**Product**
A small tracked camera rover: a mini unmanned ground vehicle, driven over wireless from live video.

**Who needs it and why**
School workshops and robotics clubs teach driving, vision and programming with it. They repair it with hand tools, a drill press and a desktop printer.

**Use**
- Level speed at least 0.6 m/s; turns on the spot
- Climbs a 15° ramp; clears loose objects 12 mm high
- Camera looks from 15° down to 50° up
- Warns of furniture off either front corner, also in the dark
- Shows its status without a laptop

**Size, mass and power**
- At most 225 x 195 x 150 mm in any camera position, to fit the club lockers
- At most 1.2 kg
- 11.1 V nominal, about 11 W average, 2 hours per charge

**Must work with**
- The lesson computer: 85 x 56 mm board, holes on 58 x 49 mm, 40-pin header
- The clubs' 12.6 V, 1 A lithium chargers with 5.5 x 2.1 mm plugs, without opening the vehicle

**Safety and service**
- A bystander can cut drive power by hand within 0.1 s
- It halts within 0.5 s if its program hangs or the link drops
- The memory card comes out without dismantling the electronics

**Environment**
Dry, dusty indoor floors, 5 to 35 °C.

**Business**
- 50 a year
- Selling price about €700, with no large outlay before the first sale

**Maker**
A small robotics firm with machining, sheet-metal, printing and electronics benches. Outside suppliers do moulding, casting, coating, cutting and circuit boards.

The designer's answer:

**What the brief asks of the drive**

I size for the 1.2 kg limit, a weight of 11.8 N, and assume track drag of 20% of weight.
- Ramp: 11.8 × (sin 15° + 0.2 cos 15°) = 5.3 N, or 2.7 N per track.
- Turning on the spot, friction 0.5, weight on wheels 109 mm apart, tracks 129 mm apart: 11.8 × 0.5 × 109 / 2 / 129 = 2.5 N, plus 1.2 N drag, gives 3.7 N per track.
- Bump: stopping from the motors' full 0.89 m/s in 4 mm is 0.89² / 0.008 = 99 m/s², about 10 g.

**Decisions**

1. **Buy the track, make the wheels.** Two tracks of 47 links on 50 rovers are 4,700 links a year. A bought acetal chain on steel pins, 8.1 mm pitch and 44 mm wide, costs less than making and pinning them. Twenty teeth put the pins on a 51.8 mm circle. With 3.6 mm grousers the axles stand 29.5 mm above the floor.

2. **One gearmotor per track, set diagonally.** A 25 mm gearmotor with encoder is 64 mm long, and the frame is 73 mm wide inside. Two on one axis need 128 mm. Right-angle gearboxes would fit but add cost. So the right sprocket is at the front and the left one at the rear, each opposite the other track's idler. The motor's tail clears that idler's bolt by 4.7 mm.
   - Torque: 2.7 N × 25.9 mm = 0.07 N·m on the ramp and 3.7 N × 25.9 mm = 0.096 N·m in a turn, against 0.1 rated and 0.4 at stall.
   - Speed: 330 rpm × 162 mm per turn = 0.89 m/s unloaded at 12 V. At 9.9 V, with drag, I expect about 0.67 m/s, and the program holds a fuller pack to the same speed.

3. **Carry the sprocket on the motor shaft.** An outboard bearing would need a bracket outside the track. Instead an aluminium coupling carries the sprocket on a 12 mm hexagon. At stall the track pulls 0.4 / 0.0259 = 15.5 N on two tooth rings, whose middle is 31 mm beyond the motor's boss. In the 4 mm shaft that is 15.5 × 31 / 6.28 = 77 MPa in bending, and about a tenth more where its flat begins. The price is poor drop resistance, still to be solved.

4. **A folded aluminium channel takes the track loads.** A printed tub would creep under the motor screws. The same channel in steel would weigh about 290 g instead of 100 g and bring the rover to 1.24 kg, over the limit. The channel is 136 x 77 x 37.5 mm in 2 mm 5052 sheet and leaves 15 mm under it.

5. **Tension at the idlers.** Each idler bolt slides 5 mm in a slot. That takes up 10 mm of track, more than one link, so a worn track can lose a link and be set again. A jammed track can load an idler with both runs, 31 N. Two 4 x 9 x 4 mm ball bearings carry it.

6. **Stack the electronics in two tiers.** In one tier between the tracks, with everything laid flat in one row, the lengths add up: battery 70, computer with its camera plug 98, camera 43 and push buttons 22 mm, or 233 mm before any walls. The limit is 225. So the battery lies low, the computer sits above it, and the camera stands ahead of the computer.

7. **Print the hull.** Nine pieces are PETG. If moulds cost €3,000 each, they add €540 to each of the first year's rovers, against a €700 price. Printing needs no tools, and a club can print a spare. Brass inserts take the screws that are undone in service.

8. **Print the wheels in nylon powder.** Sprocket and idler each have two rims with a gap for the track's guide horns. Filament would need supports in that gap; powder needs none.

9. **A servo tilts the camera.** Camera and cradle weigh about 15 g. At 20 mm from the axis they need 3 mN·m; the servo is rated at 50. The far side turns on a hollow trunnion, through which a driver reaches the horn screw. Software limits travel to 20° down and 60° up.

10. **Aim the range finders at the corners.** Two ultrasonic sensors sit on nose faces that point 30° left and right. They work in the dark.

11. **Size the pack by run time.** The charger calls for three lithium cells in series. At 2.6 Ah they hold 11.1 × 2.6 = 28.9 Wh, or 2.6 h at 11 W.

12. **One board on the computer's header.** Separate driver modules would need loose wiring and more room. A 65 x 56 mm board is to hold the motor bridges, 5 V converter, charge inlet, watchdog and brake relay. Only its connectors and relay are in the model yet; the rest must be laid out. Motors and servo have power only while the computer's heartbeat arrives and the red stop button is closed. Cutting power alone isn't enough: from 0.89 m/s drag takes 0.89 / (0.2 × 9.81) = 0.45 s to stop the rover, and a 0.4 s watchdog would make that 0.85 s against the 0.5 s allowed. So the relay shorts both motors as their power goes, the watchdog acts 0.15 s after the last beat, and the program caps speed at 0.67 m/s. It beats only on fresh driving commands, which the driver's station repeats every 0.05 s, so a lost link stops the beat too.

**How each piece is made**

- Frame: laser-cut flat, two folds. All holes are cut before bending.
- Couplings: hexagon bar, turned from both ends, then cross-drilled and tapped.
- Bearing spacers and axle stand-offs: turned aluminium.
- Sprockets and idlers: PA12 powder. Bearing seats are 0.2 mm over size, so bearings slip in and are bonded.
- Tyres and battery pads: cut from rubber and foam sheet.
- Hulls, lid, cowl, cap, door, strap, bracket and cradle: PETG filament, mostly with 2 mm walls.
- Interface board: etched FR4, soldered.
- Bought: tracks, gearmotors, bearings, servo, camera, sensors, display, computer, fan, battery, buttons, jack, relay, connectors and fasteners.

**Where the leads run**

- Motor leads rise through a grommet in the deck and join the sensor and servo leads at the upper hull's open front.
- The battery lead rises behind the computer through an 8 x 14 mm hole that passes its plugs.
- The camera lead hangs in a slack loop behind the cradle.

**Assembly**

1. Fit clinch nuts and grommet to the frame.
2. Build the idlers and bolt them loosely into their slots.
3. Fit motors, couplings and sprockets; close and tension the tracks.
4. Glue the sensors into the lower hull, screw it to the deck and add the battery strap.
5. Fit the upper hull with its buttons, then fan, computer, interface board and jack.
6. Fit tilt bracket, cradle, camera and servo; plug in; add cowl and cap.
7. Connect the display and close the lid.
8. Insert card and battery; close the rear door.

For service, four screws open the lid and four the door. Track tension is set from outside.

**Check against the brief**

- Size: met. 201 x 173 x 126 mm, and 134 mm high with the camera fully up, against 225 x 195 x 150.
- Mass: met by estimate, 1.05 kg.
- Speed: met by estimate, 0.67 m/s on a low pack against 0.6; drag to be tested.
- Ramp: met on motor torque, 0.07 of 0.1 N·m rated; grip to be tested.
- Turning: met by estimate with little margin, to be tested. 0.096 N·m is 4% under the rating at a guessed friction. If floor tests exceed it, stronger gearmotors are needed.
- Clearance: met, 15 mm against 12.
- Camera: met, 20° down to 60° up against 15° and 50°.
- Corner warning: to be tested. Dead ahead may fall between the two beams, where only the camera sees.
- Status: met, by the display on the lid.
- Supply and run time: 11.1 V met; run time to be tested, 2.6 h by calculation at 11 W. A blocking diode in the charge inlet stops charging slightly short of full, which costs some of the margin.
- Computer and charger: met; the jack is in the tail.
- Hand stop: to be tested, for the delay from press to cut and for reaching the small tail button on the move.
- Automatic halt: met by calculation on the level, not down the ramp. The watchdog acts 0.15 s after the last beat, and the relay drops out within 0.01 s. At 0.67 m/s the shorted motors pull 31 × 0.67 / 0.89 = 23 N, far more than the tracks' grip of 11.8 × 0.5 = 5.9 N. So grip sets the braking down to 0.1 m/s, which takes 0.57 / (0.5 × 9.81) = 0.12 s. Even drag alone then needs only 0.1 / (0.2 × 9.81) = 0.05 s, which makes 0.33 s in all against 0.5 s. Down the ramp even locked tracks need 0.67 / (9.81 × (0.5 cos 15° − sin 15°)) = 0.30 s at friction 0.5, or 0.46 s in all, and shorted motors don't lock. The slope outpulls drag by 11.8 × (sin 15° − 0.2 cos 15°) = 0.8 N, so the rover creeps on at 0.8 × 0.89 / 31 = 0.02 m/s unless gearbox friction holds it. Braking tests there must show whether it does and set the final time, and a busy computer or weak link may then trip the watchdog. The model has no holding brake; if the rover creeps or stops too late, a spring-applied one must be added to each drive before release.
- Memory card: met, through a floor hatch, but the door and battery come out first.
- Environment: to be tested, for dust and for the computer's temperature in a 35 °C room. Nothing is sealed, so dust will need cleaning out.
- Volume: not shown. No process needs a mould, but printer hours for 9 × 50 = 450 PETG pieces a year must be worked out.
- Price: not costed; parts and labour must be summed against €700 before release. Printed hulls, bought tracks and the direct-mounted sprockets serve it.
- Repair: met for the nine PETG pieces, which clubs can print. Wheels, couplings and frame need a supply of spares, not yet arranged.
- Wireless driving from live video: to be tested for range and delay.

The main weak spot is a drop. A 100 N blow on one sprocket puts 100 × 31 / 6.28 = 490 MPa into the motor shaft and may bend it. The 10 g bump is 1.2 × 99 = 119 N, so hitting a step can do it too if the front sprocket takes it alone. This stays open: the sprockets need an outboard bearing, or the motors a thicker shaft. I keep the tracks barely taut to spare the gearbox bush.

design.py (build123d, millimetres) builds the pieces and their assembly, and ends with product, the parts list, where each made piece names the folder of its shop programs. Its other words: bodies: what moves as one, the first standing still; joins: how the copies of a body hold; joints: a tree, each at 0 in the pose drawn; couples: gears, screws, belts and cables; rolls: how it runs on the floor; cables: drawn only; order: each copy with the way it comes from, and how far; show: about six seconds of the product at work; along: threaded on before the wire is fixed; in_place: wound, tied or threaded where it sits; yearly: how many are made in a year; spec: the ratings, loads, sizes and flows of such a product; drives: what moves each axis. Part 1 of 3:

FILE: design.py
"""Mini tracked unmanned ground vehicle. x runs forward, y to the left, z up from the floor."""
from math import atan2, cos, degrees, hypot, radians, sin, tan

from build123d import *


# ---- Fastenings ----
M3_CLEAR, M4_CLEAR = 3.4, 4.5
INSERT_D, INSERT_L, INSERT_HOLE_L = 4, 4, 6  # brass heat-set inserts M3
BOSS_W = 8
PEG_D, PEG_H, PEG_PLAY, PEG_SLOT = 3, 2, 0.4, 1.2
LEAD_IN, PLUG_GRIP = 0.4, 0.04
PAN_HEADS = {2: (4, 1.6), 2.5: (5, 2.1), 3: (5.6, 2.4)}  # ISO 7045: diameter, height

# ---- Track ----
LINK_PITCH, LINKS, TEETH = 8.1, 47, 20
TRACK_W, PLATE_W, GAUGE = 44, 36.6, 129
KNUCKLE_R, PLATE_T, TRACK_PIN_D = 1.7, 2, 1.2
GROUSER_H, GROUSER_W, GROUSER_GAP, GROUSER_RAMP = 3.6, 2.6, 0.8, 4.5
TONGUE_YS, TONGUE_W, TONGUE_PLAY, RIB_T = (-14, 0, 11), 4.4, 0.3, 0.7
HORN_Y, HORN_H, HORN_L, HORN_T = 8.2, 5.8, 4.4, 1.8  # from the middle of the wheels
PITCH_R = LINK_PITCH / 2 / sin(radians(180 / TEETH))
WHEELBASE = (LINKS - TEETH) / 2 * LINK_PITCH
AXLE_Z = PITCH_R + GROUSER_H

# ---- Wheels ----
WHEEL_Y, WHEEL_W = 70, 31  # the wheels stand toward the outer edge of the track
RUN_R = 23.85  # the links' inner faces lie on this radius
TOOTH_TIP_R, TOOTH_T, TOOTH_GAP = 27.6, 2.3, 6.6
RIM_IN_R, RIM_W = 18.5, 5.5
STUD_R, STUD_D, STUD_GROOVE_W, STUD_GROOVE_H, STUD_RING_W, STUD_H = 21.5, 1.6, 3.2, 0.9, 2, 0.5
SPOKES, SPOKE_W = 10, 3
HUB_R, HUB_Z, HUB_BOSS_R, HUB_BOSS_Z, HUB_BORE = 11.5, 9.7, 9, 10.5, 10.4
HUB_WEB, HEX_PLAY = 4, 0.3
DISH_R, DISH_T, TYRE_W = 20.5, 2, 6  # the tyre is cut from sheet, so its shoulder is square
IDLER_HUB_R, IDLER_HUB_Z, IDLER_FLANGE_R, IDLER_FLANGE_Z = 7.7, 12.5, 9.3, 11.7
IDLER_HOLES, IDLER_HOLE_R, IDLER_HOLE_D = 6, 6.2, 1.5
BEARING_D, BEARING_W, BEARING_BORE, SHOULDER_D = 9, 4, 4, 7.6  # ball bearing 684
BEARING_BOND = 0.2  # the bearings slip into their sintered seats and are bonded there
SPACER_D, SPACER_L, SPACER_BORE = 6, 6, 4.2
SHOULDER_L = 5.6  # the inboard bearing stops on this shoulder, the outboard one on the longer spacer
STANDOFF_FOOT_D, STANDOFF_FOOT_L = 12, 15
AXLE_BOLT_L, WASHER_T = 45, 0.8
T_NUT_BODY, T_NUT_NOSE = (10, 9.5, 3.3), (10, 5.8, 1.2)  # sliding nut M4 for 6 mm slots
COUPLING_AF, COUPLING_L, COUPLING_NOSE_D, COUPLING_NOSE_L, COUPLING_GAP = 12, 28, 10, 6, 1.5  # the motor's screws back out beside the nose
COUPLING_THREAD_L, COUPLING_CORE_D, COUPLING_CORE_L, COUPLING_CHAMFER = 10, 3.3, 12.5, 1.2
GRUB_Z, GRUB_L, GRUB_ANGLES = 8.5, 4, (90, 210)

# ---- Frame and gearmotors ----
CHASSIS_X, DECK_Z = 0.5, 52.5
FRAME_L, FRAME_W, FRAME_H, FRAME_T, FRAME_BEND_R, FRAME_CORNER_R = 136, 77, 37.5, 2, 2, 7
DECK_SCREWS = [(x, side * y) for x, y in ((44, 20), (-44, 26)) for side in (1, -1)]  # the rear pair stands clear of the battery
DECK_WASHER_T, CLINCH_HOLE = 0.5, 4.2
DECK_SLOT_XS, DECK_SLOT_L, DECK_SLOT_W = (-60, -52, 52, 60), 35, 4
GROMMET_X, GROMMET_HOLE, GROMMET_D, GROMMET_BORE, GROMMET_LIP = 21, 18, 22, 13, 1.5
# Face of a 25 mm gearmotor: 7 mm boss, two M3 holes 17 apart, 4 mm shaft with a flat
MOTOR_D, GEARBOX_L, MOTOR_SILVER_L = 25, 17, 36
MOTOR_L = 64  # catalogue length with the encoder
MOTOR_BOSS_D, MOTOR_BOSS_L, MOTOR_BOSS_HOLE, MOTOR_HOLES = 7, 2.5, 7.3, 17
SHAFT_D, SHAFT_L, SHAFT_FLAT = 4, 14.5, 1.5
MOTOR_PLUG_Z, MOTOR_PLUG_X = -55, 17
SHAFT_WAY = 4.6  # the shaft rises through this slit, then the boss enters its pilot
TENSION_TRAVEL, TENSION_SLOT_W, TENSION_SLOT_R = 5, 6.1, 1  # the idler's slot takes up more than one link of track
TENSION_OUT = 0.5  # the slot's outer end stops the front idler before its track meets the flare of the hull
TENSION_SLOT_L = T_NUT_NOSE[0] + TENSION_TRAVEL + TENSION_SLOT_R
TENSION_SLOT_X = WHEELBASE / 2 + TENSION_OUT - TENSION_TRAVEL / 2
SPACER_Y = WHEEL_Y - SHOULDER_L / 2
STANDOFF_L = SPACER_Y - BEARING_W - FRAME_W / 2
COUPLING_BORE_L = SHAFT_L - FRAME_T - COUPLING_GAP  # the shaft's tip stops on the floor of the bore, and so sets the sprocket's line
COUPLING_END = FRAME_W / 2 + COUPLING_GAP + COUPLING_L - WHEEL_Y  # from the middle of the sprocket

# ---- Lower hull; heights from the deck ----
WALL = 2
LOWER_H, LOWER_Y, LOWER_REAR_X = 34.5, 37.5, -75.5
FLARE_X, NOSE_X, NOSE_Y, NOSE_SWEEP = 65, 83.5, 49, 30
NOSE_FACE_L = 48
ARCH_R, ARCH_Y = 29.8, 41  # relief under the flare for the running tracks
CREASE_Z, SHOULDER_INSET, BROW_INSET, ROOF_X = 25.5, 4, 10.5, 70
FLUTE = dict(xs=(-55, -46, -42, -36), depth=4.5, sill=8)
NICHE = dict(xs=(-9, 15.5, 28.5), depth=6.5, sill=11.5)
CORBELS = ((-64.5, 0.6, 1.5), (-21, 3.8, 4.3))  # x, half length of the lower edge at the wall and outside
CORBEL_OUT, CORBEL_ROOT_H, CORBEL_FACE_H = 6, 10.2, 3.5
PANEL_SCREW_Y, PANEL_SCREW_ZS = 33.4, (4.5, 30)
PANEL_RIB = (3.4, 56, 2.4)
TIER_SCREW_XS, TIER_SCREW_Y, TIER_PEG_X, TIER_PEG_Y = (-63, -21), 32.5, -13.5, 39
COWL_SCREW_X, BRACKET_SCREW_X, FRONT_SCREW_Y, COWL_PEG = 38, 52, 28, (80, 24)
PANEL_SLOTS = (  # y, z, length, width, angle of the left half
    (0, 26.5, 9, 7, 90), (0, 11.5, 17, 7, 90), (10, 22, 8, 5, 80), (8, 12, 9, 4.5, 105), (13.5, 29.5, 6, 2.5, 35),
    (20, 14.5, 7, 2.5, 15), (16, 5.5, 7, 2.5, -15), (24.5, 4, 6, 2.2, -30))
# HC-SR04 range finder: board 45 x 20, two 16 mm cans 26 apart
SONAR_S, SONAR_Z, SONAR_L, SONAR_H, SONAR_T = 25.5, 12.5, 45, 20, 1.6
CAN_D, CAN_L, CAN_OUT, CAN_PITCH, CAN_HOLE = 16, 12, 5, 26, 16.3
SONAR_PLUG_Z = 7.3  # JST PH socket, upright on the back
PACK_X, PACK_L, PACK_W, PACK_H, PACK_RAIL_H, PACK_RAIL_Y = -27, 70, 55.6, 18.6, 3.5, 14.5  # three 18650 cells
PACK_LEAD_Z, PACK_SLEEVE_L, PACK_TAB = 5, 1, (10, 14, 0.6)
RAMP_ANGLE, DOOR_MOUTH_Y = 30, 29.6  # rails, columns and pads lead the pack in
# XT30 connector: bodies 10.2 x 5.2, contacts 5 apart, 6 of engagement
XT30_BODY, XT30_NOSE, XT30_PITCH, XT30_SOCKET_L, XT30_PLUG_L, XT30_REACH = (5.2, 10.2), (3.6, 8.6), 5, 10, 6.5, 6
XT30_X, XT30_Y = -68.8, 1.5  # the pair lies behind the door, and comes out on its leads to be parted
STRAP_X, STRAP_W, STRAP_T, STRAP_SEAT_L = -31, 10, 3, 50
PAD_L, PAD_W, PAD_T, PAD_BEVEL_H, PAD_Y, PAD_GAP = 14, 10, 6, 3, 13, 4.4
STRAP_Z = WALL + PACK_RAIL_H + PACK_H + PAD_GAP

# ---- Upper hull and lid; heights from the seam ----
SEAM_Z = DECK_Z + LOWER_H
UPPER_H, UPPER_Y, UPPER_FRONT_X, UPPER_REAR_X, UPPER_CORNER_X = 34, 44.5, 26, -84, -73.5
TOP_Z = SEAM_Z + UPPER_H
LID_Y, LID_REAR_X, LID_T, TAIL_CREASE_Z = 38, -79.5, 2, 31.5
RIM_Y, RIM_H, RIM_PLAY = 35.6, 1, 0.4  # the opening under the lid
BAY_X, BAY_Y, BAY_ANGLE = -78.7, 11.3, 20  # the recess in the tail, and the turn of its facets
BAY_FLOOR_Z, BAY_SILL_ZS = 9.5, (1.5, 4.5)
CONTROL_Z, BUTTON_S, BUTTON_HOLE, JACK_HOLE = 27.3, 6.7, 7.2, 8.2
BUTTON_BEZEL_D, BUTTON_BEZEL_L, BUTTON_CAP_D, BUTTON_CAP_L, CONTROL_DEPTH = 9.3, 5.5, 7.3, 3.2, 13
LUG_XS, LUG_L, LUG_Y, LUG_H, LUG_DRAFT, LID_SCREW_Y = (-60.7, -30.7, -0.7), 10, 43.7, 6, 1, 39.3
GROOVE_YS, GROOVE_W, GROOVE_H, GROOVE_XS = (23.8, 28.8), 1.8, 0.6, (-75.5, 24)
WINDOW_Y, WINDOW_H, FLOOR_END_X = 30, 31, 21  # cable way to the cowl and the lower hull
HATCH_L, HATCH_W, HATCH_H = 22, 20, 5.2  # the memory card comes out through the floor and the battery door
LEAD_HOLE, LEAD_HOLE_AT = (8, 14), (-68, -19)  # passes either plug of the finished battery lead
FAN_W, FAN_T, FAN_HOLES, FAN_HUB_D = 25, 6, 20, 12  # 25 mm fan
FAN_X, FAN_Y, FAN_PLAY, FAN_LIP, DUCT_WALL, DUCT_H = -39.5, -33.7, 0.2, 1.6, 1.6, 32  # it draws through the right vents
GILL_Z, GILL_H, GILL_W, GILL_PITCH, GILL_LEAN, GILL_MIDDLE_X, GILLS_AFT, GILLS_FORE = 6, 3.7, 2.1, 4.2, 1.8, -30, 8, 6
LOUVRE_X, LOUVRE_H, LOUVRE_W, LOUVRE_PITCH, LOUVRE_LEAN, LOUVRES = 0.7, 13.7, 3.8, 7.5, -7.7, 3
VENT_BARS = (
    ((-64, 13.7), (-62.3, 13.7), (-59, 19.7), (-60.7, 19.7)),
    ((-57, 18), (-35.3, 18), (-34.4, 19.7), (-56.1, 19.7)),
    ((-59.5, 13.7), (-25.3, 13.7), (-23.5, 17.1), (-8.9, 17.1), (-10.3, 19.7), (-26.2, 19.7), (-28, 16.2), (-58.1, 16.2)),
    ((-21.7, 13.7), (-6.7, 13.7), (-7.6, 15.3), (-20.9, 15.3)))
DISPLAY_X, DISPLAY_L, DISPLAY_W, DISPLAY_T, DISPLAY_PIN_Y, HEADER_PITCH = -54, 38, 12, 1.4, 16.5, 2.54
GLASS_L, GLASS_W, GLASS_T, GLASS_Y, DISPLAY_PIN_L = 30.5, 11.4, 1.8, -1.7, 3

# ---- Cowl, cap and camera ----
SEAM_GAP = 0.2
COWL_Y, COWL_CORNER_X, COWL_FRONT_X, COWL_FRONT_Y = 44, 66.7, 86, 33
COWL_CREASE_Z, COWL_TOP_Y, COWL_BROW_Z, COWL_BROW_X = 26.7, 37, 29.5, 78
NOTCH_Y, NOTCH_MOUTH_Y, NOTCH_X, CHEEK_FOOT_X, CHEEK_ARCH_Z = 13.5, 16, 63, 73, 28.5
CHEVRON = ((0, 23.6), (5.3, 13.5), (0.3, 4.8), (3.5, 3), (8.6, 12.2), (2.4, 22.1))
CHEVRON_X, CHEVRON_PITCH, CHEVRONS = 39.3, 8.5, 3
CHEEK_VENT_Y, CHEEK_VENT_ZS, CHEEK_VENT = 24.5, (6.5, 13, 19.5), (9, 4.5)
CAP_FRONT_X, CAP_EDGE_H, CAP_H, CROWN_X, CROWN_Y = 76, 1.5, 4.6, 51, 23.5
CAP_HOLLOW = (27, 60)
CAP_LAND = 0.5  # a blunt rim instead of a knife edge
CAP_NOTCH = ((45, 9.6), (56, 16.3))
CAP_SCREW_X, CAP_SCREW_Y, CAP_POCKET_X, CAP_POCKET_W = 30, 17.8, 35.7, 7
PIVOT_X, PIVOT_Z = 64.5, SEAM_Z + 19.5
TILT, TILT_DOWN, TILT_UP = 13, -20, 60
CRADLE_W, CRADLE_L, CRADLE_HEEL = 22, 32, 8
CRADLE_WINDOW = ((13.6, 3.8), (9.4, 3.8), (6.4, 0))
TRUNNION_D, TRUNNION_BORE, TRUNNION_L, TRUNNION_PLAY, CRADLE_SIDE_GAP = 8, 5, 4.3, 0.4, 0.5
CAMERA_W, CAMERA_BACK_X, CAMERA_SCREW_X, CAMERA_THREAD_L, LENS_D, LENS_X = 19, 6, 11, 4.5, 16.5, 27
# 9 g servo: body 23 x 12.2, holes 28 apart, 4.8 mm spline
SERVO_Y, SERVO_L, SERVO_W, SERVO_H, SERVO_MID_X = 39.3, 23, 12.2, 22.5, -5.5
SERVO_TAB_Z, SERVO_TAB_T, SERVO_TAB_L, SERVO_HOLES, SERVO_TOP, SPLINE_D, SPLINE_TOP = 16, 2.5, 32.2, 28, 26.5, 4.8, 29.7
SERVO_PILOT = 1.6  # for thread-forming screws
HORN_HUB_D, HORN_HUB_L, HORN_ARM_L, HORN_ARM_T, HORN_SEAT_Y, HORN_FLOOR = 7, 4, 12, 1.5, 8.4, 2
BRACKET_XS, BRACKET_WALL, GUSSET_L, GUSSET_T = (42.5, 72), 4, 11, 3

# ---- Computer and interface board ----
# Raspberry Pi form: 85 x 56, M2.5 holes on 58 x 49, 2 x 20 header, HAT outline 65 x 56
STACK_X, STACK_HOLES, STACK_BOSS_H = -29, (58, 49), 3
PI_L, BOARD_L, BOARD_W, BOARD_R, BOARD_HOLE, PI_T, BOARD_T, PILLAR_L = 85, 65, 56, 3, 2.7, 1.5, 1.6, 11
PORT_X, USB_YS, USB_Z, USB_PLUG_L, HEADER_BASE_H = 55, (-19, -1), 5.5, 11, 2.5
CARD, CARD_OUT, CARD_Z, CARD_HOLDER = (15, 11, 0.8), 2.5, -0.7, (12, 12.4, 1.6)  # microSD card under the computer's rear edge
CARD_X = CARD[0] / 2 - CARD_OUT - BOARD_L / 2
PI_Z = SEAM_Z + WALL + STACK_BOSS_H
BOARD_Z = PI_Z + PI_T + PILLAR_L
ZH, PH, XH = (  # JST series
    dict(name="ZH", pitch=1.5, w=3.5, h=4.5, plug=5.6), dict(name="PH", pitch=2, w=4.5, h=6, plug=8), dict(name="XH", pitch=2.5, w=5.8, h=7, plug=9.8))
SOCKETS = {  # x and y on the board, ways, series, turn of the row; each duty has a plug of its own
    "battery": (20, -19.5, 4, XH, 90), "charge": (-11.8, -4.4, 2, XH, 90), "power": (-12, 15, 2, PH, 90), "stop": (-12, -12.8, 3, ZH, 90),
    "left motor": (28.5, 10, 6, PH, 90), "right motor": (28.5, -6, 6, PH, 90), "servo": (6, 16, 3, PH, 90), "fan": (-8.5, -24.5, 2, ZH, 0),
    "display": (-18.5, -24, 5, PH, 0), "left sonar": (6, 5, 4, PH, 90), "right sonar": (6, -7, 4, PH, 90)}
RELAY, RELAY_AT = (7.3, 14.8, 9.2), (16, 3)  # it shorts both motors when it drops out

UP = (Align.CENTER, Align.CENTER, Align.MIN)
DOWN = (Align.CENTER, Align.CENTER, Align.MAX)
SIDES = (1, -1)
FLIP = Rot(180, 0, 0)


def both_sides(points):
    """A whole outline from its half at y >= 0."""
    return [*points, *[(x, -y) for x, y in reversed(points) if y]]


def both_flanks(points):
    """A whole section from its half at y >= 0, given as (y, z)."""
    return [*points, *[(-y, z) for y, z in reversed(points) if y]]


def pair(x, y, z=0):
    return [(x, y, z), (x, -y, z)]


def moved_in(points, insets):
    """The half outline with each of its edges, from the tail to the centre line, moved inward by its own amount."""
    lines = []
    for (ax, ay), (bx, by), inset in zip(points, [*points[1:], (points[-1][0], 0)], insets):
        nx, ny = (ay - by) / hypot(bx - ax, by - ay), (bx - ax) / hypot(bx - ax, by - ay)
        lines.append((nx, ny, nx * ax + ny * ay - inset))
    lines.insert(0, (1, 0, points[0][0]))
    return [((c * e - b * f) / (a * e - b * d), (a * f - c * d) / (a * e - b * d)) for (a, b, c), (d, e, f) in zip(lines, lines[1:])]


def outline(plane, points):
    with BuildSketch(plane) as sketch:
        Polygon(*points, align=None)
    return sketch.sketch


def through(plane, points, mode):
    """Extrudes an outline through the whole piece."""
    extrude(outline(plane, points), 120, both=True, mode=mode)


def nose_face(side):
    """The plane of a sonar: origin between its cans on the hull's skin, z outward, y up."""
    sweep = radians(NOSE_SWEEP)
    origin = (NOSE_X + SONAR_S * sin(sweep), side * (NOSE_Y - SONAR_S * cos(sweep)), SONAR_Z)
    return Plane(origin, x_dir=(-side * sin(sweep), cos(sweep), 0), z_dir=(cos(sweep), side * sin(sweep), 0))


def bay_facet(side):
    """The plane of a button (side 1, -1) or of the jack (side 0): z outward, y up."""
    turn = radians(BAY_ANGLE) * side
    origin = (BAY_X - BUTTON_S * abs(sin(turn)), side * (BAY_Y + BUTTON_S * cos(turn)), CONTROL_Z)
    return Plane(origin, x_dir=(sin(turn), -cos(turn), 0), z_dir=(-cos(turn), -sin(turn), 0))


def bay_outline(length):
    return [(BAY_X, BAY_Y), (BAY_X - length * sin(radians(BAY_ANGLE)), BAY_Y + length * cos(radians(BAY_ANGLE)))]


# ================================================================ running gear


def make_frame():
    with BuildPart() as frame:
        with BuildSketch(Plane.YZ):
            with Locations((0, -FRAME_H / 2)):
                Rectangle(FRAME_W, FRAME_H)
            fillet(vertices().group_by(Axis.Y)[-1], FRAME_BEND_R + FRAME_T)
            with Locations((0, -FRAME_T - FRAME_H)):
                RectangleRounded(FRAME_W - 2 * FRAME_T, 2 * FRAME_H, FRAME_BEND_R, mode=Mode.SUBTRACT)
        extrude(amount=FRAME_L / 2, both=True)
        fillet(edges().filter_by(Axis.Y).group_by(Axis.Z)[0], FRAME_CORNER_R)
        with BuildSketch():  # deck pattern
            with Locations(DECK_SCREWS):
                Circle(CLINCH_HOLE / 2)
            with Locations((GROMMET_X, 0)):
                Circle(GROMMET_HOLE / 2)
            with Locations([(x, 0) for x in DECK_SLOT_XS]):
                SlotOverall(DECK_SLOT_L, DECK_SLOT_W, rotation=90)
        extrude(amount=-FRAME_T, mode=Mode.SUBTRACT)
        for side in SIDES:  # a motor and an axle in each wall, diagonally opposite
            with BuildSketch(Plane((0, side * FRAME_W / 2, AXLE_Z - DECK_Z), x_dir=(-side, 0, 0), z_dir=(0, side, 0))):
                with Locations((WHEELBASE / 2, 0)):
                    Circle(MOTOR_BOSS_HOLE / 2)
                    Rectangle(SHAFT_WAY, FRAME_H, align=(Align.CENTER, Align.MAX))
                    with GridLocations(MOTOR_HOLES, 0, 2, 1):
                        Circle(M3_CLEAR / 2)
                with Locations((-TENSION_SLOT_X, 0)):
                    RectangleRounded(TENSION_SLOT_L, TENSION_SLOT_W, TENSION_SLOT_R)
            extrude(amount=-FRAME_T, mode=Mode.SUBTRACT)
    return frame.part


def make_sprocket():
    """Two tooth rings on curved spokes; z runs outward from its middle."""
    face, rim_back = WHEEL_W / 2, WHEEL_W / 2 - RIM_W
    seat = KNUCKLE_R + 0.05
    with BuildPart() as sprocket:
        with BuildSketch(Plane.XY.offset(face)):
            Circle(TOOTH_TIP_R)
            with PolarLocations(PITCH_R, TEETH, start_angle=180 / TEETH):
                Circle(seat, mode=Mode.SUBTRACT)
                Polygon((-0.9, -1.5), (2, -TOOTH_GAP / 2), (2, TOOTH_GAP / 2), (-0.9, 1.5), align=None, mode=Mode.SUBTRACT)
            Circle(RIM_IN_R, mode=Mode.SUBTRACT)
        extrude(amount=-TOOTH_T)
        with BuildSketch(Plane.XZ):
            Polygon((RIM_IN_R, rim_back), (RUN_R, rim_back), (RUN_R, face), (RIM_IN_R, face), align=None)
            Polygon((0, 0), (HUB_R, 0), (HUB_R, HUB_Z), (HUB_BOSS_R, HUB_Z), (HUB_BOSS_R, HUB_BOSS_Z), (0, HUB_BOSS_Z), align=None)
        revolve(axis=Axis.Z)
        with Locations((0, 0, face - STUD_GROOVE_H)):  # bolt heads on a raised ring in a groove
            add(make_ring(2 * STUD_R + STUD_GROOVE_W, 2 * STUD_R - STUD_GROOVE_W, STUD_GROOVE_H), mode=Mode.SUBTRACT)
            add(make_ring(2 * STUD_R + STUD_RING_W, 2 * STUD_R - STUD_RING_W, STUD_GROOVE_H - STUD_H))
            with PolarLocations(STUD_R, TEETH):
                Cylinder(STUD_D / 2, STUD_GROOVE_H, align=UP)
        with BuildSketch(Plane.XZ):
            with BuildLine():
                outside = RadiusArc((HUB_R - 0.5, HUB_Z - 3.5), (RIM_IN_R + 0.5, face - 0.7), 14)
                inside = RadiusArc((HUB_R - 0.5, 1), (RIM_IN_R + 0.5, rim_back + 0.3), 14)
                Line(outside @ 0, inside @ 0)
                Line(outside @ 1, inside @ 1)
            make_face()
        spoke = extrude(amount=SPOKE_W / 2, both=True, mode=Mode.PRIVATE)
        with PolarLocations(0, SPOKES):
            add(spoke)
        mirror(about=Plane.XY)
        with Locations((0, 0, COUPLING_END + HUB_WEB)):
            Cylinder(HUB_BORE / 2, WHEEL_W, align=UP, mode=Mode.SUBTRACT)
        Cylinder(M4_CLEAR / 2, WHEEL_W, mode=Mode.SUBTRACT)
        with BuildSketch(Plane.XY.offset(COUPLING_END)):  # socket for the coupling
            RegularPolygon((COUPLING_AF + HEX_PLAY) / 2, 6, major_radius=False)
        extrude(amount=-face, mode=Mode.SUBTRACT)
        chamfer(faces().filter_by(Plane.XY).filter_by_position(Axis.Z, -HUB_BOSS_Z - 0.01, -HUB_BOSS_Z + 0.01)[0].inner_wires()[0].edges(), LEAD_IN)
    return sprocket.part


def make_coupling():
    with BuildPart() as coupling:
        with BuildSketch():
            RegularPolygon(COUPLING_AF / 2, 6, major_radius=False)
        extrude(amount=COUPLING_L)
        nose, corner, bore, core = COUPLING_NOSE_D / 2, COUPLING_AF / 2 + 1, SHAFT_D / 2, COUPLING_CORE_D / 2
        thread_end, core_end = COUPLING_L - COUPLING_THREAD_L, COUPLING_L - COUPLING_CORE_L
        with BuildSketch(Plane.XZ):
            Polygon((bore + LEAD_IN, 0), (nose, 0), (nose, COUPLING_NOSE_L), (corner, COUPLING_NOSE_L), (corner, COUPLING_L - COUPLING_CHAMFER),
                    (corner - COUPLING_CHAMFER, COUPLING_L), (bore + LEAD_IN, COUPLING_L), (bore, COUPLING_L - LEAD_IN), (bore, thread_end), (core, thread_end),
                    (core, core_end), (0, core_end - 0.6 * core), (0, COUPLING_BORE_L), (bore, COUPLING_BORE_L), (bore, LEAD_IN), align=None)
        revolve(axis=Axis.Z, mode=Mode.INTERSECT)
        with Locations([Location((0, 0, GRUB_Z), (0, 0, angle)) for angle in GRUB_ANGLES]):
            Cylinder(1.5, COUPLING_AF, rotation=(0, 90, 0), align=UP, mode=Mode.SUBTRACT)
    return coupling.part


def make_idler():
    """Two dished discs on one hub, whose bore takes a bearing from each end."""
    face, rim_back, seat = WHEEL_W / 2, WHEEL_W / 2 - TYRE_W, (BEARING_D + BEARING_BOND) / 2
    with BuildPart() as idler:
        with BuildSketch(Plane.XZ):
            Polygon((SHOULDER_D / 2, 0), (IDLER_HUB_R, 0), (IDLER_HUB_R, IDLER_FLANGE_Z - DISH_T - 1), (DISH_R - DISH_T, face - DISH_T - 0.7),
                    (DISH_R - DISH_T, rim_back), (DISH_R, rim_back), (DISH_R, face), (DISH_R - 0.6, face), (IDLER_FLANGE_R, IDLER_FLANGE_Z),
                    (IDLER_HUB_R, IDLER_FLANGE_Z), (IDLER_HUB_R, IDLER_HUB_Z), (seat + LEAD_IN, IDLER_HUB_Z), (seat, IDLER_HUB_Z - LEAD_IN),
                    (seat, SHOULDER_L / 2), (SHOULDER_D / 2, SHOULDER_L / 2), align=None)
        revolve(axis=Axis.Z)
        with Locations((0, 0, IDLER_HUB_Z)), PolarLocations(IDLER_HOLE_R, IDLER_HOLES, start_angle=10):
            Cylinder(IDLER_HOLE_D / 2, 2.5, align=DOWN, mode=Mode.SUBTRACT)
        mirror(about=Plane.XY)
    return idler.part


def make_ring(outside, bore, length):
    with BuildPart() as ring:
        with BuildSketch():
            Circle(outside / 2)
            Circle(bore / 2, mode=Mode.SUBTRACT)
        extrude(amount=length)
    return ring.part


def make_tyre():
    return make_ring(2 * RUN_R, 2 * DISH_R, TYRE_W)


def make_spacer():
    return make_ring(SPACER_D, SPACER_BORE, SPACER_L)


def make_standoff():
    bore, stem, foot = SPACER_BORE / 2, SPACER_D / 2, STANDOFF_FOOT_D / 2
    with BuildPart() as standoff:
        with BuildSketch(Plane.XZ):
            Polygon((bore, 0), (foot, 0), (foot, STANDOFF_FOOT_L), (stem, STANDOFF_FOOT_L + foot - stem), (stem, STANDOFF_L), (bore, STANDOFF_L), align=None)
        revolve(axis=Axis.Z)
    return standoff.part


def track_link():
    """One link: its own pin along y through the origin, the next pin at x = LINK_PITCH, the tread toward +z, outboard toward +y."""
    edge, wheel, free = TRACK_W / 2, WHEEL_Y - GAUGE / 2, KNUCKLE_R + TONGUE_PLAY
    plate_l, plate_top = LINK_PITCH - free, PLATE_T - KNUCKLE_R
    with BuildPart() as link:
        Cylinder(KNUCKLE_R, TRACK_W, rotation=(90, 0, 0))
        with Locations((plate_l / 2, 0, plate_top)):
            Box(plate_l, PLATE_W, PLATE_T, align=DOWN)
        with BuildSketch(Plane.YZ):  # grouser in four lengths
            Polygon(*both_flanks([(edge, 0), (edge, KNUCKLE_R + 0.1), (edge - GROUSER_RAMP, GROUSER_H)]), align=None)
            with GridLocations(TRACK_W / 4, 0, 3, 1):
                Rectangle(GROUSER_GAP, 3 * GROUSER_H, mode=Mode.SUBTRACT)
        extrude(amount=GROUSER_W / 2, both=True)
        with Locations([(0, y, free) for y in TONGUE_YS]):
            Box(2 * free, TONGUE_W + 2 * TONGUE_PLAY, 2 * free, align=DOWN, mode=Mode.SUBTRACT)
        with BuildSketch([Plane.XZ.offset(-y) for y in TONGUE_YS]), Locations(((plate_l + LINK_PITCH) / 2, 0)):
            SlotCenterToCenter(free, 2 * KNUCKLE_R)
        extrude(amount=TONGUE_W / 2, both=True)
        with BuildSketch(Plane.XY.offset(plate_top)):  # ribs fan out from each tongue to the grouser
            for y, way in [(y + way * TONGUE_W / 2, way) for y in TONGUE_YS for way in SIDES] + [(PLATE_W / 2 - 1.7, 1)]:
                foot = y + way * 1.5
                corners = [(GROUSER_W / 2, foot - RIB_T * way), (plate_l, y - RIB_T * way), (plate_l, y), (GROUSER_W / 2, foot)]
                Polygon(*corners[::way], align=None)
        extrude(amount=KNUCKLE_R - plate_top - 0.1, dir=(0, 0, 1))
        with BuildSketch(Plane.XZ.offset(WHEEL_W / 2 - TOOTH_T / 2 - wheel)):  # window for the inner tooth ring
            with Locations((LINK_PITCH / 2, 0)):
                Rectangle(LINK_PITCH - GROUSER_W, 2 * KNUCKLE_R)
                Rectangle(LINK_PITCH, KNUCKLE_R, align=(Align.CENTER, Align.MAX))
            Circle(KNUCKLE_R, mode=Mode.SUBTRACT)
        extrude(amount=TOOTH_T / 2 + TONGUE_PLAY, both=True, mode=Mode.SUBTRACT)
        with BuildSketch([Plane.XZ.offset(way * HORN_Y - wheel) for way in SIDES]):
            with Locations((LINK_PITCH / 2, -KNUCKLE_R - HORN_H / 2)):
                Trapezoid(HORN_L, HORN_H, 78, rotation=180)
        extrude(amount=HORN_T / 2, both=True)
        Cylinder(TRACK_PIN_D / 2, TRACK_W, rotation=(90, 0, 0), mode=Mode.SUBTRACT)
        Cylinder(TRACK_PIN_D / 2, TRACK_W - 1, rotation=(90, 0, 0))
    return link.part


def make_track():
    """The closed chain of links and pins, with the sprocket at +x and the idler at -x."""
    step, half, straight = 360 / TEETH, WHEELBASE / 2, (LINKS - TEETH) // 2
    pins = [(half + PITCH_R * sin(radians(step * (i + 0.5))), -PITCH_R * cos(radians(step * (i + 0.5)))) for i in range(TEETH // 2)]
    pins += [(LINK_PITCH * i - half, PITCH_R) for i in range(straight, 0, -1)]
    pins += [(-half - PITCH_R * sin(radians(step * i)), PITCH_R * cos(radians(step * i))) for i in range(TEETH // 2 + 1)]
    pins += [(LINK_PITCH * i - half, -PITCH_R) for i in range(1, straight + 1)]
    link = track_link()
    with BuildPart() as track:
        with Locations([Location((x, 0, z), (0, -degrees(atan2(z2 - z, x2 - x)), 0)) * FLIP for (x, z), (x2, z2) in zip(pins, pins[1:] + pins[:1])]):
            add(link)
    return track.part


def make_gearmotor():
    with BuildPart() as motor:
        Cylinder(MOTOR_D / 2, GEARBOX_L, align=DOWN)
        chamfer(edges().filter_by(GeomType.CIRCLE), 0.4)
        Cylinder(MOTOR_D / 2 - 0.3, MOTOR_SILVER_L, align=DOWN)
        Cylinder(MOTOR_BOSS_D / 2, MOTOR_BOSS_L, align=UP)
        with GridLocations(MOTOR_HOLES, 0, 2, 1):
            Cylinder(1.5, 5, align=DOWN, mode=Mode.SUBTRACT)
        with Locations((0, 0, -8)):
            Cylinder(SHAFT_D / 2 + 0.01, 12, align=UP, mode=Mode.SUBTRACT)
    return motor.part


def make_motor_shaft():
    with BuildPart() as shaft:
        with Locations((0, 0, -8)):
            Cylinder(SHAFT_D / 2 - 0.015, SHAFT_L + 8, align=UP)
        chamfer(edges().sort_by(Axis.Z)[-1], 0.3)
        with Locations((0, SHAFT_FLAT + 1, SHAFT_L)):
            Box(SHAFT_D, 2, 10, align=DOWN, mode=Mode.SUBTRACT)
    return shaft.part


def make_encoder_cap():
    """The motor's black tail: brushes, suppression capacitors, Hall encoder and a six-way plug."""
    with BuildPart() as cap:
        with Locations((0, 0, -MOTOR_SILVER_L)):
            Cylinder(MOTOR_D / 2, MOTOR_L - MOTOR_SILVER_L, align=DOWN)
        fillet(edges().sort_by(Axis.Z)[0], 1.5)
        with Locations((-MOTOR_PLUG_X / 2, 0, MOTOR_PLUG_Z)):
            Box(MOTOR_PLUG_X, PH["w"], 7 * PH["pitch"])
    return cap.part


def make_grommet():
    with BuildPart() as grommet:
        with Locations((0, 0, GROMMET_LIP)):
            Cylinder(GROMMET_D / 2, FRAME_T + 2 * GROMMET_LIP, align=DOWN)
        Hole(GROMMET_BORE / 2)
        fillet(edges().filter_by(GeomType.CIRCLE), 1)
        with Locations((0, 0, -FRAME_T)):
            add(make_ring(GROMMET_D + 2, GROMMET_HOLE, FRAME_T), mode=Mode.SUBTRACT)
    return grommet.part


# ================================================================ hull


def lower_hull_form(wall):
    """The lower hull's skin (wall 0), or the room inside it."""
    sweep = radians(NOSE_SWEEP)
    plan = [(LOWER_REAR_X - wall, LOWER_Y), (FLARE_X, LOWER_Y), (NOSE_X, NOSE_Y), (NOSE_X + NOSE_FACE_L * sin(sweep), NOSE_Y - NOSE_FACE_L * cos(sweep))]
    foot = both_sides(moved_in(plan, [wall] * 4))
    top = both_sides(moved_in(plan, [SHOULDER_INSET + wall] * 2 + [BROW_INSET + wall / 2] * 2))
    with BuildPart() as form:
        extrude(outline(Plane.XY.offset(wall), foot), CREASE_Z - 1.5 * wall, dir=(0, 0, 1))
        loft([outline(Plane.XY.offset(CREASE_Z - wall / 2), foot), outline(Plane.XY.offset(LOWER_H - wall), top)], ruled=True)
        extrude(outline(Plane.XY.offset(wall), both_sides([foot[0], (NICHE["xs"][1], foot[0][1])])), LOWER_H - wall, dir=(0, 0, 1))
        if wall:  # open at the top, behind the roof of the nose
            extrude(outline(Plane.XY.offset(LOWER_H - wall), both_sides([top[0], top[1], (ROOF_X, top[1][1])])), wall, dir=(0, 0, 1))
        for recess in (FLUTE, NICHE):
            first, *middle, last = recess["xs"]
            skin, depth, sill = LOWER_Y - 1.15 * wall, recess["depth"], recess["sill"]
            for side in SIDES:
                corners = [(first, skin + 1), (first, skin), *[(x, skin - depth) for x in middle], (last, skin), (last, skin + 1)]
                cut = outline(Plane.XY.offset(sill), [(x, side * y) for x, y in corners])
                extrude(cut, LOWER_H, dir=(0, 0, 1), mode=Mode.SUBTRACT)
                slope = Vector(0, 0 if wall else side * depth, 0.5 - sill)  # outside the sill slopes; inside the wall runs down to the floor
                extrude(cut, slope.length, dir=slope.normalized(), mode=Mode.SUBTRACT)
    return form.part


def make_lower_hull():
    tier_screws = [p for x in TIER_SCREW_XS for p in pair(x, TIER_SCREW_Y)]
    front_screws = pair(COWL_SCREW_X, FRONT_SCREW_Y) + pair(BRACKET_SCREW_X, FRONT_SCREW_Y)
    guide_y, back_y, rail_end, rail_top = TIER_SCREW_Y - BOSS_W / 2, TIER_SCREW_Y + BOSS_W / 2, PACK_X + PACK_L / 2, WALL + PACK_RAIL_H
    aft_x, fore_x = (x - BOSS_W / 2 for x in TIER_SCREW_XS)
    door_column = [(LOWER_REAR_X, DOOR_MOUTH_Y), (aft_x, guide_y), (aft_x, back_y), (LOWER_REAR_X, back_y)]
    strap_column = [(FLUTE["xs"][2], LOWER_Y - WALL - FLUTE["depth"]), (STRAP_X - BOSS_W / 2, guide_y), (fore_x, guide_y), (fore_x, back_y), (FLUTE["xs"][3], back_y)]
    skin = lower_hull_form(0)
    with BuildPart() as hull:
        add(skin)
        add(lower_hull_form(WALL), mode=Mode.SUBTRACT)
        with Locations([p for x in (COWL_SCREW_X, BRACKET_SCREW_X) for p in pair(x, FRONT_SCREW_Y + BOSS_W / 2)]):  # pillars in the walls
            Box(BOSS_W, 2 * BOSS_W, LOWER_H, align=UP)
        with Locations(pair(PACK_X + PACK_L / 2 + 0.3 + WALL / 2, PACK_W / 2 - 3)):  # front stops for the battery
            Box(WALL, 17, WALL + PACK_RAIL_H + PACK_H / 2 + 2, align=UP)
        add(skin, mode=Mode.INTERSECT)
        with Locations(pair(CHASSIS_X + WHEELBASE / 2, ARCH_Y + TRACK_W / 2, AXLE_Z - DECK_Z)):
            Cylinder(ARCH_R, TRACK_W, rotation=(90, 0, 0), mode=Mode.SUBTRACT)
        for x, root, tip in CORBELS:  # they carry the overhang of the upper tier
            for side in SIDES:
                loft([outline(Plane.XZ.offset(side * y), [(x - half, LOWER_H - h), (x + half, LOWER_H - h), (x + half + h, LOWER_H), (x - half - h, LOWER_H)])
                      for y, half, h in ((LOWER_Y, root, CORBEL_ROOT_H), (LOWER_Y + CORBEL_OUT, tip, CORBEL_FACE_H))], ruled=True)
        # Columns, rails and collars inside
        with Locations(tier_screws):
            Box(BOSS_W, BOSS_W, LOWER_H, align=UP)
        for side in SIDES:  # the columns beside the pack flare toward the door
            for plan, height in ((door_column, LOWER_H), (strap_column, STRAP_Z)):
                extrude(outline(Plane.XY, [(x, side * y) for x, y in plan]), height, dir=(0, 0, 1))
        with BuildSketch([Plane.XZ.offset(side * PACK_RAIL_Y) for side in SIDES]):  # the rails rise from the sill
            Polygon((LOWER_REAR_X, WALL), (rail_end, WALL), (rail_end, rail_top), (LOWER_REAR_X + PACK_RAIL_H / tan(radians(RAMP_ANGLE)), rail_top), align=None)
        extrude(amount=WALL / 2, both=True)
        with Locations(pair(*COWL_PEG, LOWER_H) + pair(TIER_PEG_X, TIER_PEG_Y, LOWER_H)):
            Cylinder(PEG_D / 2, PEG_H, align=UP)
        chamfer(edges().group_by(Axis.Z)[-1], LEAD_IN)
        for side in SIDES:
            with Locations(nose_face(side).offset(-1)), GridLocations(CAN_PITCH, 0, 2, 1):
                Cylinder(CAN_HOLE / 2 + 1.6, CAN_L - CAN_OUT - 1, align=DOWN)
                Cylinder(CAN_HOLE / 2, CAN_L, mode=Mode.SUBTRACT)
        with Locations([(x, y, LOWER_H) for x, y, _ in tier_screws + front_screws] + pair(STRAP_X, TIER_SCREW_Y, STRAP_Z)):
            Cylinder(INSERT_D / 2, INSERT_HOLE_L, align=DOWN, mode=Mode.SUBTRACT)
        with Locations([p for z in PANEL_SCREW_ZS for p in pair(LOWER_REAR_X, PANEL_SCREW_Y, z)]):
            Cylinder(INSERT_D / 2, INSERT_HOLE_L, rotation=(0, 90, 0), align=UP, mode=Mode.SUBTRACT)
        with BuildSketch(), Locations((CHASSIS_X, 0)):
            with Locations(DECK_SCREWS):
                Circle(M3_CLEAR / 2 + 0.1)
            with Locations((GROMMET_X, 0)):
                Circle(GROMMET_D / 2 + 0.5)
        extrude(amount=WALL, mode=Mode.SUBTRACT)
    return hull.part


def make_rear_panel():
    """The battery door; x runs forward from its inner face."""
    with BuildPart() as panel:
        with BuildSketch(Plane.YZ):
            Rectangle(2 * LOWER_Y, LOWER_H - SEAM_GAP, align=(Align.CENTER, Align.MIN))
            with Locations([(side * PANEL_SCREW_Y, z) for z in PANEL_SCREW_ZS for side in SIDES]):
                Circle(M3_CLEAR / 2, mode=Mode.SUBTRACT)
            for y, z, length, width, angle in PANEL_SLOTS:
                for side in SIDES:
                    with Locations((side * y, z)):
                        SlotOverall(length, width, rotation=side * angle, mode=Mode.SUBTRACT)
        extrude(amount=-WALL)
        with Locations(pair(0, PACK_W / 2 - 1.5, WALL + PACK_RAIL_H + PACK_H / 2)):  # stops for the battery
            Box(PACK_X - PACK_L / 2 - LOWER_REAR_X - 0.3, 4, 10, align=(Align.MIN, Align.CENTER, Align.CENTER))
        with Locations((0, 0, LOWER_H - SEAM_GAP)):  # stiffening rib
            Box(*PANEL_RIB, align=(Align.MIN, Align.CENTER, Align.MAX))
    return panel.part


def make_battery_strap():
    with BuildPart() as strap:
        with BuildSketch():
            RectangleRounded(STRAP_W, 2 * (LOWER_Y - WALL) - 0.6, 1.5)
            RectangleRounded(PAD_L, STRAP_SEAT_L, 1.5)
        extrude(amount=STRAP_T)
        with Locations(pair(0, TIER_SCREW_Y)):
            Hole(M3_CLEAR / 2)
    return strap.part


def pad_outline():
    half = PAD_L / 2
    return [(half, 0), (half, -PAD_T), (PAD_BEVEL_H / tan(radians(RAMP_ANGLE)) - half, -PAD_T), (-half, PAD_BEVEL_H - PAD_T), (-half, 0)]


def make_battery_pad():
    """Its side view lies in x and y: the strap at y = 0, the bevel toward the door."""
    with BuildPart() as pad:
        with BuildSketch():
            Polygon(*pad_outline(), align=None)
        extrude(amount=PAD_W, dir=(0, 0, 1))
    return pad.part


def peg_holes(x, y):
    """A round hole that locates on the left peg, and a slot that clocks on the right one."""
    with BuildSketch(mode=Mode.PRIVATE) as holes:
        with Locations((x, y)):
            Circle((PEG_D + PEG_PLAY) / 2)
        with Locations((x, -y)):
            SlotCenterToCenter(PEG_SLOT, PEG_D + PEG_PLAY, rotation=90)
    return holes.sketch


def slanted_slot(x, z, width, height, lean):
    return [(x, z), (x + width, z), (x + width + lean, z + height), (x + lean, z + height)]


def make_upper_hull():
    shoulder_z, inner = UPPER_H - (UPPER_Y - LID_Y), UPPER_Y - WALL
    with BuildPart() as room:
        bay = [(x + WALL, y + 0.4) for x, y in bay_outline(15.5)]
        extrude(outline(Plane.XY.offset(WALL), both_sides([*bay, (bay[1][0], LID_Y - 1.2), (UPPER_CORNER_X + 0.6, inner), (UPPER_FRONT_X - WALL, inner)])), UPPER_H, dir=(0, 0, 1))
        through(Plane.YZ, both_flanks([(inner, 0), (inner, UPPER_H - RIM_H - (inner - RIM_Y)), (RIM_Y, UPPER_H - RIM_H), (RIM_Y, UPPER_H)]), Mode.INTERSECT)
        through(Plane.XZ, [(UPPER_REAR_X, TAIL_CREASE_Z - 3.5), (UPPER_REAR_X, UPPER_H), (LID_REAR_X + 1.5, UPPER_H)], Mode.SUBTRACT)
    with BuildPart() as recess:
        extrude(outline(Plane.XY, both_sides(bay_outline(17))), UPPER_H, dir=(0, 0, 1))
        through(Plane.XZ, [(BAY_X + 0.6, BAY_FLOOR_Z + 1), (BAY_X + 0.6, -1), (BAY_X - 6.3, -1)], Mode.SUBTRACT)
        through(Plane.YZ, both_flanks([(27, -1), (27, BAY_SILL_ZS[1]), (0, BAY_SILL_ZS[0])]), Mode.SUBTRACT)
    pocket_w, pocket_t = FAN_W + 2 * FAN_PLAY, FAN_T + 2 * FAN_PLAY
    with BuildPart() as duct:  # two cheeks from the vents to the fan, and a kerb before it
        with Locations((FAN_X, FAN_Y + pocket_t / 2)):
            Box(pocket_w + 2 * DUCT_WALL, UPPER_Y, DUCT_H, align=(Align.CENTER, Align.MAX, Align.MIN))
            Box(pocket_w - 2 * FAN_LIP, UPPER_Y, DUCT_H, align=(Align.CENTER, Align.MAX, Align.MIN), mode=Mode.SUBTRACT)
            Box(pocket_w + 2 * DUCT_WALL, DUCT_WALL, WALL + FAN_LIP, align=(Align.CENTER, Align.MIN, Align.MIN))
        add(room.part, mode=Mode.INTERSECT)
    with BuildPart() as hull:
        with BuildSketch():
            Polygon(*both_sides([(UPPER_REAR_X, LID_Y), (UPPER_CORNER_X, UPPER_Y), (UPPER_FRONT_X, UPPER_Y)]), align=None)
        extrude(amount=UPPER_H, dir=(0, 0, 1))
        through(Plane.YZ, both_flanks([(UPPER_Y, 0), (UPPER_Y, shoulder_z), (LID_Y, UPPER_H)]), Mode.INTERSECT)
        through(Plane.XZ, [(UPPER_REAR_X, TAIL_CREASE_Z), (UPPER_REAR_X, UPPER_H), (LID_REAR_X, UPPER_H)], Mode.SUBTRACT)
        add([recess.part, room.part], mode=Mode.SUBTRACT)
        with BuildSketch([Plane.YZ.offset(x) for x in LUG_XS]):
            for side in SIDES:
                lug = [(LUG_Y, UPPER_H), (RIM_Y, UPPER_H), (RIM_Y, UPPER_H - LUG_H), (LUG_Y, UPPER_H - LUG_H - (LUG_Y - RIM_Y))]
                Polygon(*[(side * y, z) for y, z in lug[::side]], align=None)
        extrude(amount=LUG_L / 2, both=True)
        with BuildSketch(Plane.XZ):  # side vents
            for i in range(1, GILLS_AFT + 1):
                Polygon(*slanted_slot(GILL_MIDDLE_X - GILL_W - i * GILL_PITCH, GILL_Z, GILL_W, GILL_H, GILL_LEAN), align=None)
            for i in range(1, GILLS_FORE + 1):
                Polygon(*slanted_slot(GILL_MIDDLE_X + 0.4 + i * GILL_PITCH, GILL_Z, GILL_W, GILL_H, -GILL_LEAN), align=None)
            with Locations((GILL_MIDDLE_X, GILL_Z + GILL_H / 2)):
                Trapezoid(3 * GILL_LEAN, GILL_H, degrees(atan2(GILL_H, GILL_LEAN)))
            for i in range(LOUVRES):
                Polygon(*slanted_slot(LOUVRE_X + i * LOUVRE_PITCH, GILL_Z, LOUVRE_W, LOUVRE_H, LOUVRE_LEAN), align=None)
            for bar in VENT_BARS:
                Polygon(*bar, align=None)
        extrude(amount=UPPER_Y, both=True, mode=Mode.SUBTRACT)
        with Locations([bay_facet(side) for side in SIDES]):
            Cylinder(BUTTON_HOLE / 2, 3 * WALL, mode=Mode.SUBTRACT)
        with Locations(bay_facet(0)):
            Cylinder(JACK_HOLE / 2, 3 * WALL, mode=Mode.SUBTRACT)
        with Locations([p for x in LUG_XS[::2] for p in pair(x, LID_SCREW_Y, UPPER_H)]):
            Cylinder(INSERT_D / 2, INSERT_HOLE_L - 0.5, align=DOWN, mode=Mode.SUBTRACT)
        # Fan pocket, cable way, card hatch, computer bosses and floor holes
        add(duct.part)
        with Locations((FAN_X, FAN_Y, WALL)):
            Box(pocket_w, pocket_t, UPPER_H, align=UP, mode=Mode.SUBTRACT)
        with Locations((FLOOR_END_X, 0)):  # open at the top, so that the computer goes straight down
            Box(10, 2 * WINDOW_Y, UPPER_H, align=(Align.MIN, Align.CENTER, Align.MIN), mode=Mode.SUBTRACT)
        with Locations((LOWER_REAR_X - WALL, 0)):
            Box(HATCH_L, HATCH_W, HATCH_H, align=(Align.MIN, Align.CENTER, Align.MIN), mode=Mode.SUBTRACT)
        with Locations((STACK_X, 0)), GridLocations(*STACK_HOLES, 2, 2):
            Cylinder(3.5, WALL + STACK_BOSS_H, align=UP)
            Cylinder(1.75, WALL + STACK_BOSS_H, align=UP, mode=Mode.SUBTRACT)
        with BuildSketch():
            with Locations([p for x in TIER_SCREW_XS for p in pair(x, TIER_SCREW_Y)]):
                Circle(M3_CLEAR / 2 + 0.1)
            add(peg_holes(TIER_PEG_X, TIER_PEG_Y))
            with Locations(LEAD_HOLE_AT):
                RectangleRounded(*LEAD_HOLE, 1.5)
            with Locations((STACK_X - 4, 0)), GridLocations(9, 0, 5, 1):  # the fan's air leaves here and by the left vents
                SlotOverall(34, 4, rotation=90)
        extrude(amount=WALL, mode=Mode.SUBTRACT)
    return hull.part

def make_lid():
    with BuildPart() as lid:
        with BuildSketch():
            with Locations((LID_REAR_X, 0)):
                Rectangle(UPPER_FRONT_X - LID_REAR_X, 2 * LID_Y, align=(Align.MIN, Align.CENTER))
        extrude(amount=LID_T)
        with BuildSketch(), Locations([(x, 0) for x in LUG_XS]):
            Rectangle(LUG_L, 2 * LUG_Y)
        extrude(amount=LID_T, taper=degrees(atan2(LUG_DRAFT, LID_T)))
        with Locations([p for y in GROOVE_YS for p in pair(sum(GROOVE_XS) / 2, y, LID_T)]):
            Box(GROOVE_XS[1] - GROOVE_XS[0], GROOVE_W, GROOVE_H, align=DOWN, mode=Mode.SUBTRACT)
        with Locations(pair((LID_REAR_X + UPPER_FRONT_X) / 2, RIM_Y - RIM_PLAY - WALL / 2)):  # locating ribs
            Box(90, WALL, 1.6, align=DOWN)
        with Locations((UPPER_FRONT_X, 0)):  # front rib over the cable way
            Box(WALL, 2 * (WINDOW_Y - RIM_PLAY), UPPER_H - WINDOW_H, align=(Align.MAX, Align.CENTER, Align.MAX))
        with BuildSketch(Plane.YZ.offset(FAN_X)), Locations((FAN_Y + FAN_T / 2 + FAN_PLAY, 0)):  # keeper of the fan
            stop = WALL + FAN_W + FAN_PLAY - UPPER_H
            Polygon((-WALL, 0), (-WALL, stop), (0, stop), (0, stop - FAN_LIP + LEAD_IN), (LEAD_IN, stop - FAN_LIP), (DUCT_WALL, stop - FAN_LIP), (DUCT_WALL, 0), align=None)
        extrude(amount=FAN_W / 2 - RIM_PLAY, both=True)
        with Locations([p for x in LUG_XS[::2] for p in pair(x, LID_SCREW_Y)]):
            Hole(M3_CLEAR / 2)
        with Locations((DISPLAY_X, DISPLAY_PIN_Y)):  # for the display's header
            Box(4 * HEADER_PITCH + 0.6, HEADER_PITCH + 0.6, 3 * LID_T, mode=Mode.SUBTRACT)
    return lid.part


def make_cowl():
    back = UPPER_FRONT_X + SEAM_GAP
    plan = [(back, COWL_Y), (COWL_CORNER_X, COWL_Y), (COWL_FRONT_X, COWL_FRONT_Y)]
    notch = [(NOTCH_X, NOTCH_Y), (CAP_FRONT_X, NOTCH_Y), (COWL_FRONT_X, NOTCH_MOUTH_Y)]
    with BuildPart() as room:
        extrude(outline(Plane.XY, both_sides(moved_in(plan, [WALL] * 3))), UPPER_H, dir=(0, 0, 1))
        through(Plane.YZ, both_flanks([(COWL_Y - WALL, 0), (COWL_Y - WALL, COWL_CREASE_Z - 0.8), (COWL_TOP_Y - 2.7, UPPER_H)]), Mode.INTERSECT)
        through(Plane.XZ, [(COWL_FRONT_X, COWL_BROW_Z - 2.3), (COWL_FRONT_X, UPPER_H), (CAP_FRONT_X - 1, UPPER_H), (CAP_FRONT_X - 1, UPPER_H - 1.6)], Mode.SUBTRACT)
        through(Plane.XY, both_sides([(x, y + WALL) for x, y in notch]), Mode.SUBTRACT)
        with Locations((CHEEK_FOOT_X, 0)):  # arch over the camera's pivot
            Box(CHEEK_FOOT_X - NOTCH_X, 2 * NOTCH_MOUTH_Y, CHEEK_ARCH_Z, align=(Align.MAX, Align.CENTER, Align.MIN))
        with Locations((COWL_PEG[0] - 3.5, 0)):  # soles of the cheeks
            Box(10, 2 * COWL_Y, WALL, align=(Align.MIN, Align.CENTER, Align.MIN), mode=Mode.SUBTRACT)
    with BuildPart() as cowl:
        with BuildSketch():
            Polygon(*both_sides(plan), align=None)
        extrude(amount=UPPER_H, dir=(0, 0, 1))
        through(Plane.YZ, both_flanks([(COWL_Y, 0), (COWL_Y, COWL_CREASE_Z), (COWL_TOP_Y, UPPER_H)]), Mode.INTERSECT)
        through(Plane.XZ, [(COWL_FRONT_X, COWL_BROW_Z), (COWL_FRONT_X, UPPER_H), (COWL_BROW_X, UPPER_H)], Mode.SUBTRACT)
        through(Plane.XY, both_sides(notch), Mode.SUBTRACT)
        add(room.part, mode=Mode.SUBTRACT)
        with BuildSketch(Plane.XZ), Locations([(CHEVRON_X + i * CHEVRON_PITCH, 0) for i in range(CHEVRONS)]):
            Polygon(*CHEVRON, align=None)
        extrude(amount=COWL_Y, both=True, mode=Mode.SUBTRACT)
        with BuildSketch(Plane.YZ.offset(COWL_FRONT_X)), Locations([(side * CHEEK_VENT_Y, z) for z in CHEEK_VENT_ZS for side in SIDES]):
            Rectangle(*CHEEK_VENT)
        extrude(amount=-WALL, mode=Mode.SUBTRACT)
        # Cross bar for the cap, and floor lugs
        with Locations((back, 0, UPPER_H)):
            Box(2 * (CAP_SCREW_X - back), 2 * COWL_TOP_Y, UPPER_H - WINDOW_H, align=(Align.MIN, Align.CENTER, Align.MAX))
        with Locations(pair(CAP_SCREW_X, CAP_SCREW_Y, UPPER_H)):
            Box(2 * (CAP_SCREW_X - back), BOSS_W, INSERT_L + 1, align=DOWN)
            Hole(INSERT_D / 2, depth=INSERT_HOLE_L)
        with BuildSketch():
            with Locations((COWL_SCREW_X, 0)):
                Rectangle(BOSS_W, 2 * COWL_Y - WALL)
                Rectangle(BOSS_W, 2 * FRONT_SCREW_Y - BOSS_W, mode=Mode.SUBTRACT)
            with Locations(pair(COWL_SCREW_X, FRONT_SCREW_Y)):
                Circle(M3_CLEAR / 2 + 0.1, mode=Mode.SUBTRACT)
        extrude(amount=WALL)
        extrude(peg_holes(*COWL_PEG), WALL, mode=Mode.SUBTRACT)
    return cowl.part


def make_cowl_cap():
    back, (notch_x, notch_y), mouth = UPPER_FRONT_X + SEAM_GAP, CAP_NOTCH[0], CAP_NOTCH[1]
    with BuildPart() as cap:
        with BuildSketch(Plane.YZ.offset(back)):
            Polygon(*both_flanks([(COWL_TOP_Y, 0), (COWL_TOP_Y, CAP_LAND), (COWL_TOP_Y - 1.2, CAP_EDGE_H), (CROWN_Y, CAP_H)]), align=None)
        extrude(amount=CAP_FRONT_X - back, dir=(1, 0, 0))
        through(Plane.XZ, [(CROWN_X, CAP_H), (CAP_FRONT_X, CAP_EDGE_H), (CAP_FRONT_X, CAP_H)], Mode.SUBTRACT)
        with BuildPart(mode=Mode.SUBTRACT):  # hollow below, ahead of its screws
            with Locations((0, 0, -WALL)):
                add(cap.part)
            with Locations((CAP_POCKET_X + WALL, 0)):
                Box(*CAP_HOLLOW, CAP_H, align=(Align.MIN, Align.CENTER, Align.MIN), mode=Mode.INTERSECT)
        through(Plane.XY, both_sides([*CAP_NOTCH, (CAP_FRONT_X, mouth[1])]), Mode.SUBTRACT)
        with BuildSketch(Plane.XZ):  # bevel behind the notch
            Polygon((notch_x - 4.5, CAP_H), (notch_x, CAP_H - 0.9), (notch_x, CAP_H), align=None)
        extrude(amount=notch_y, both=True, mode=Mode.SUBTRACT)
        with BuildSketch([Plane.XZ.offset(side * CAP_SCREW_Y) for side in SIDES]):
            Polygon((back, LID_T), (CAP_POCKET_X - CAP_H + LID_T, LID_T), (CAP_POCKET_X, CAP_H), (back, CAP_H), align=None)
        extrude(amount=CAP_POCKET_W / 2, both=True, mode=Mode.SUBTRACT)
        with Locations(pair(CAP_SCREW_X, CAP_SCREW_Y)):
            Hole(M3_CLEAR / 2)
    return cap.part
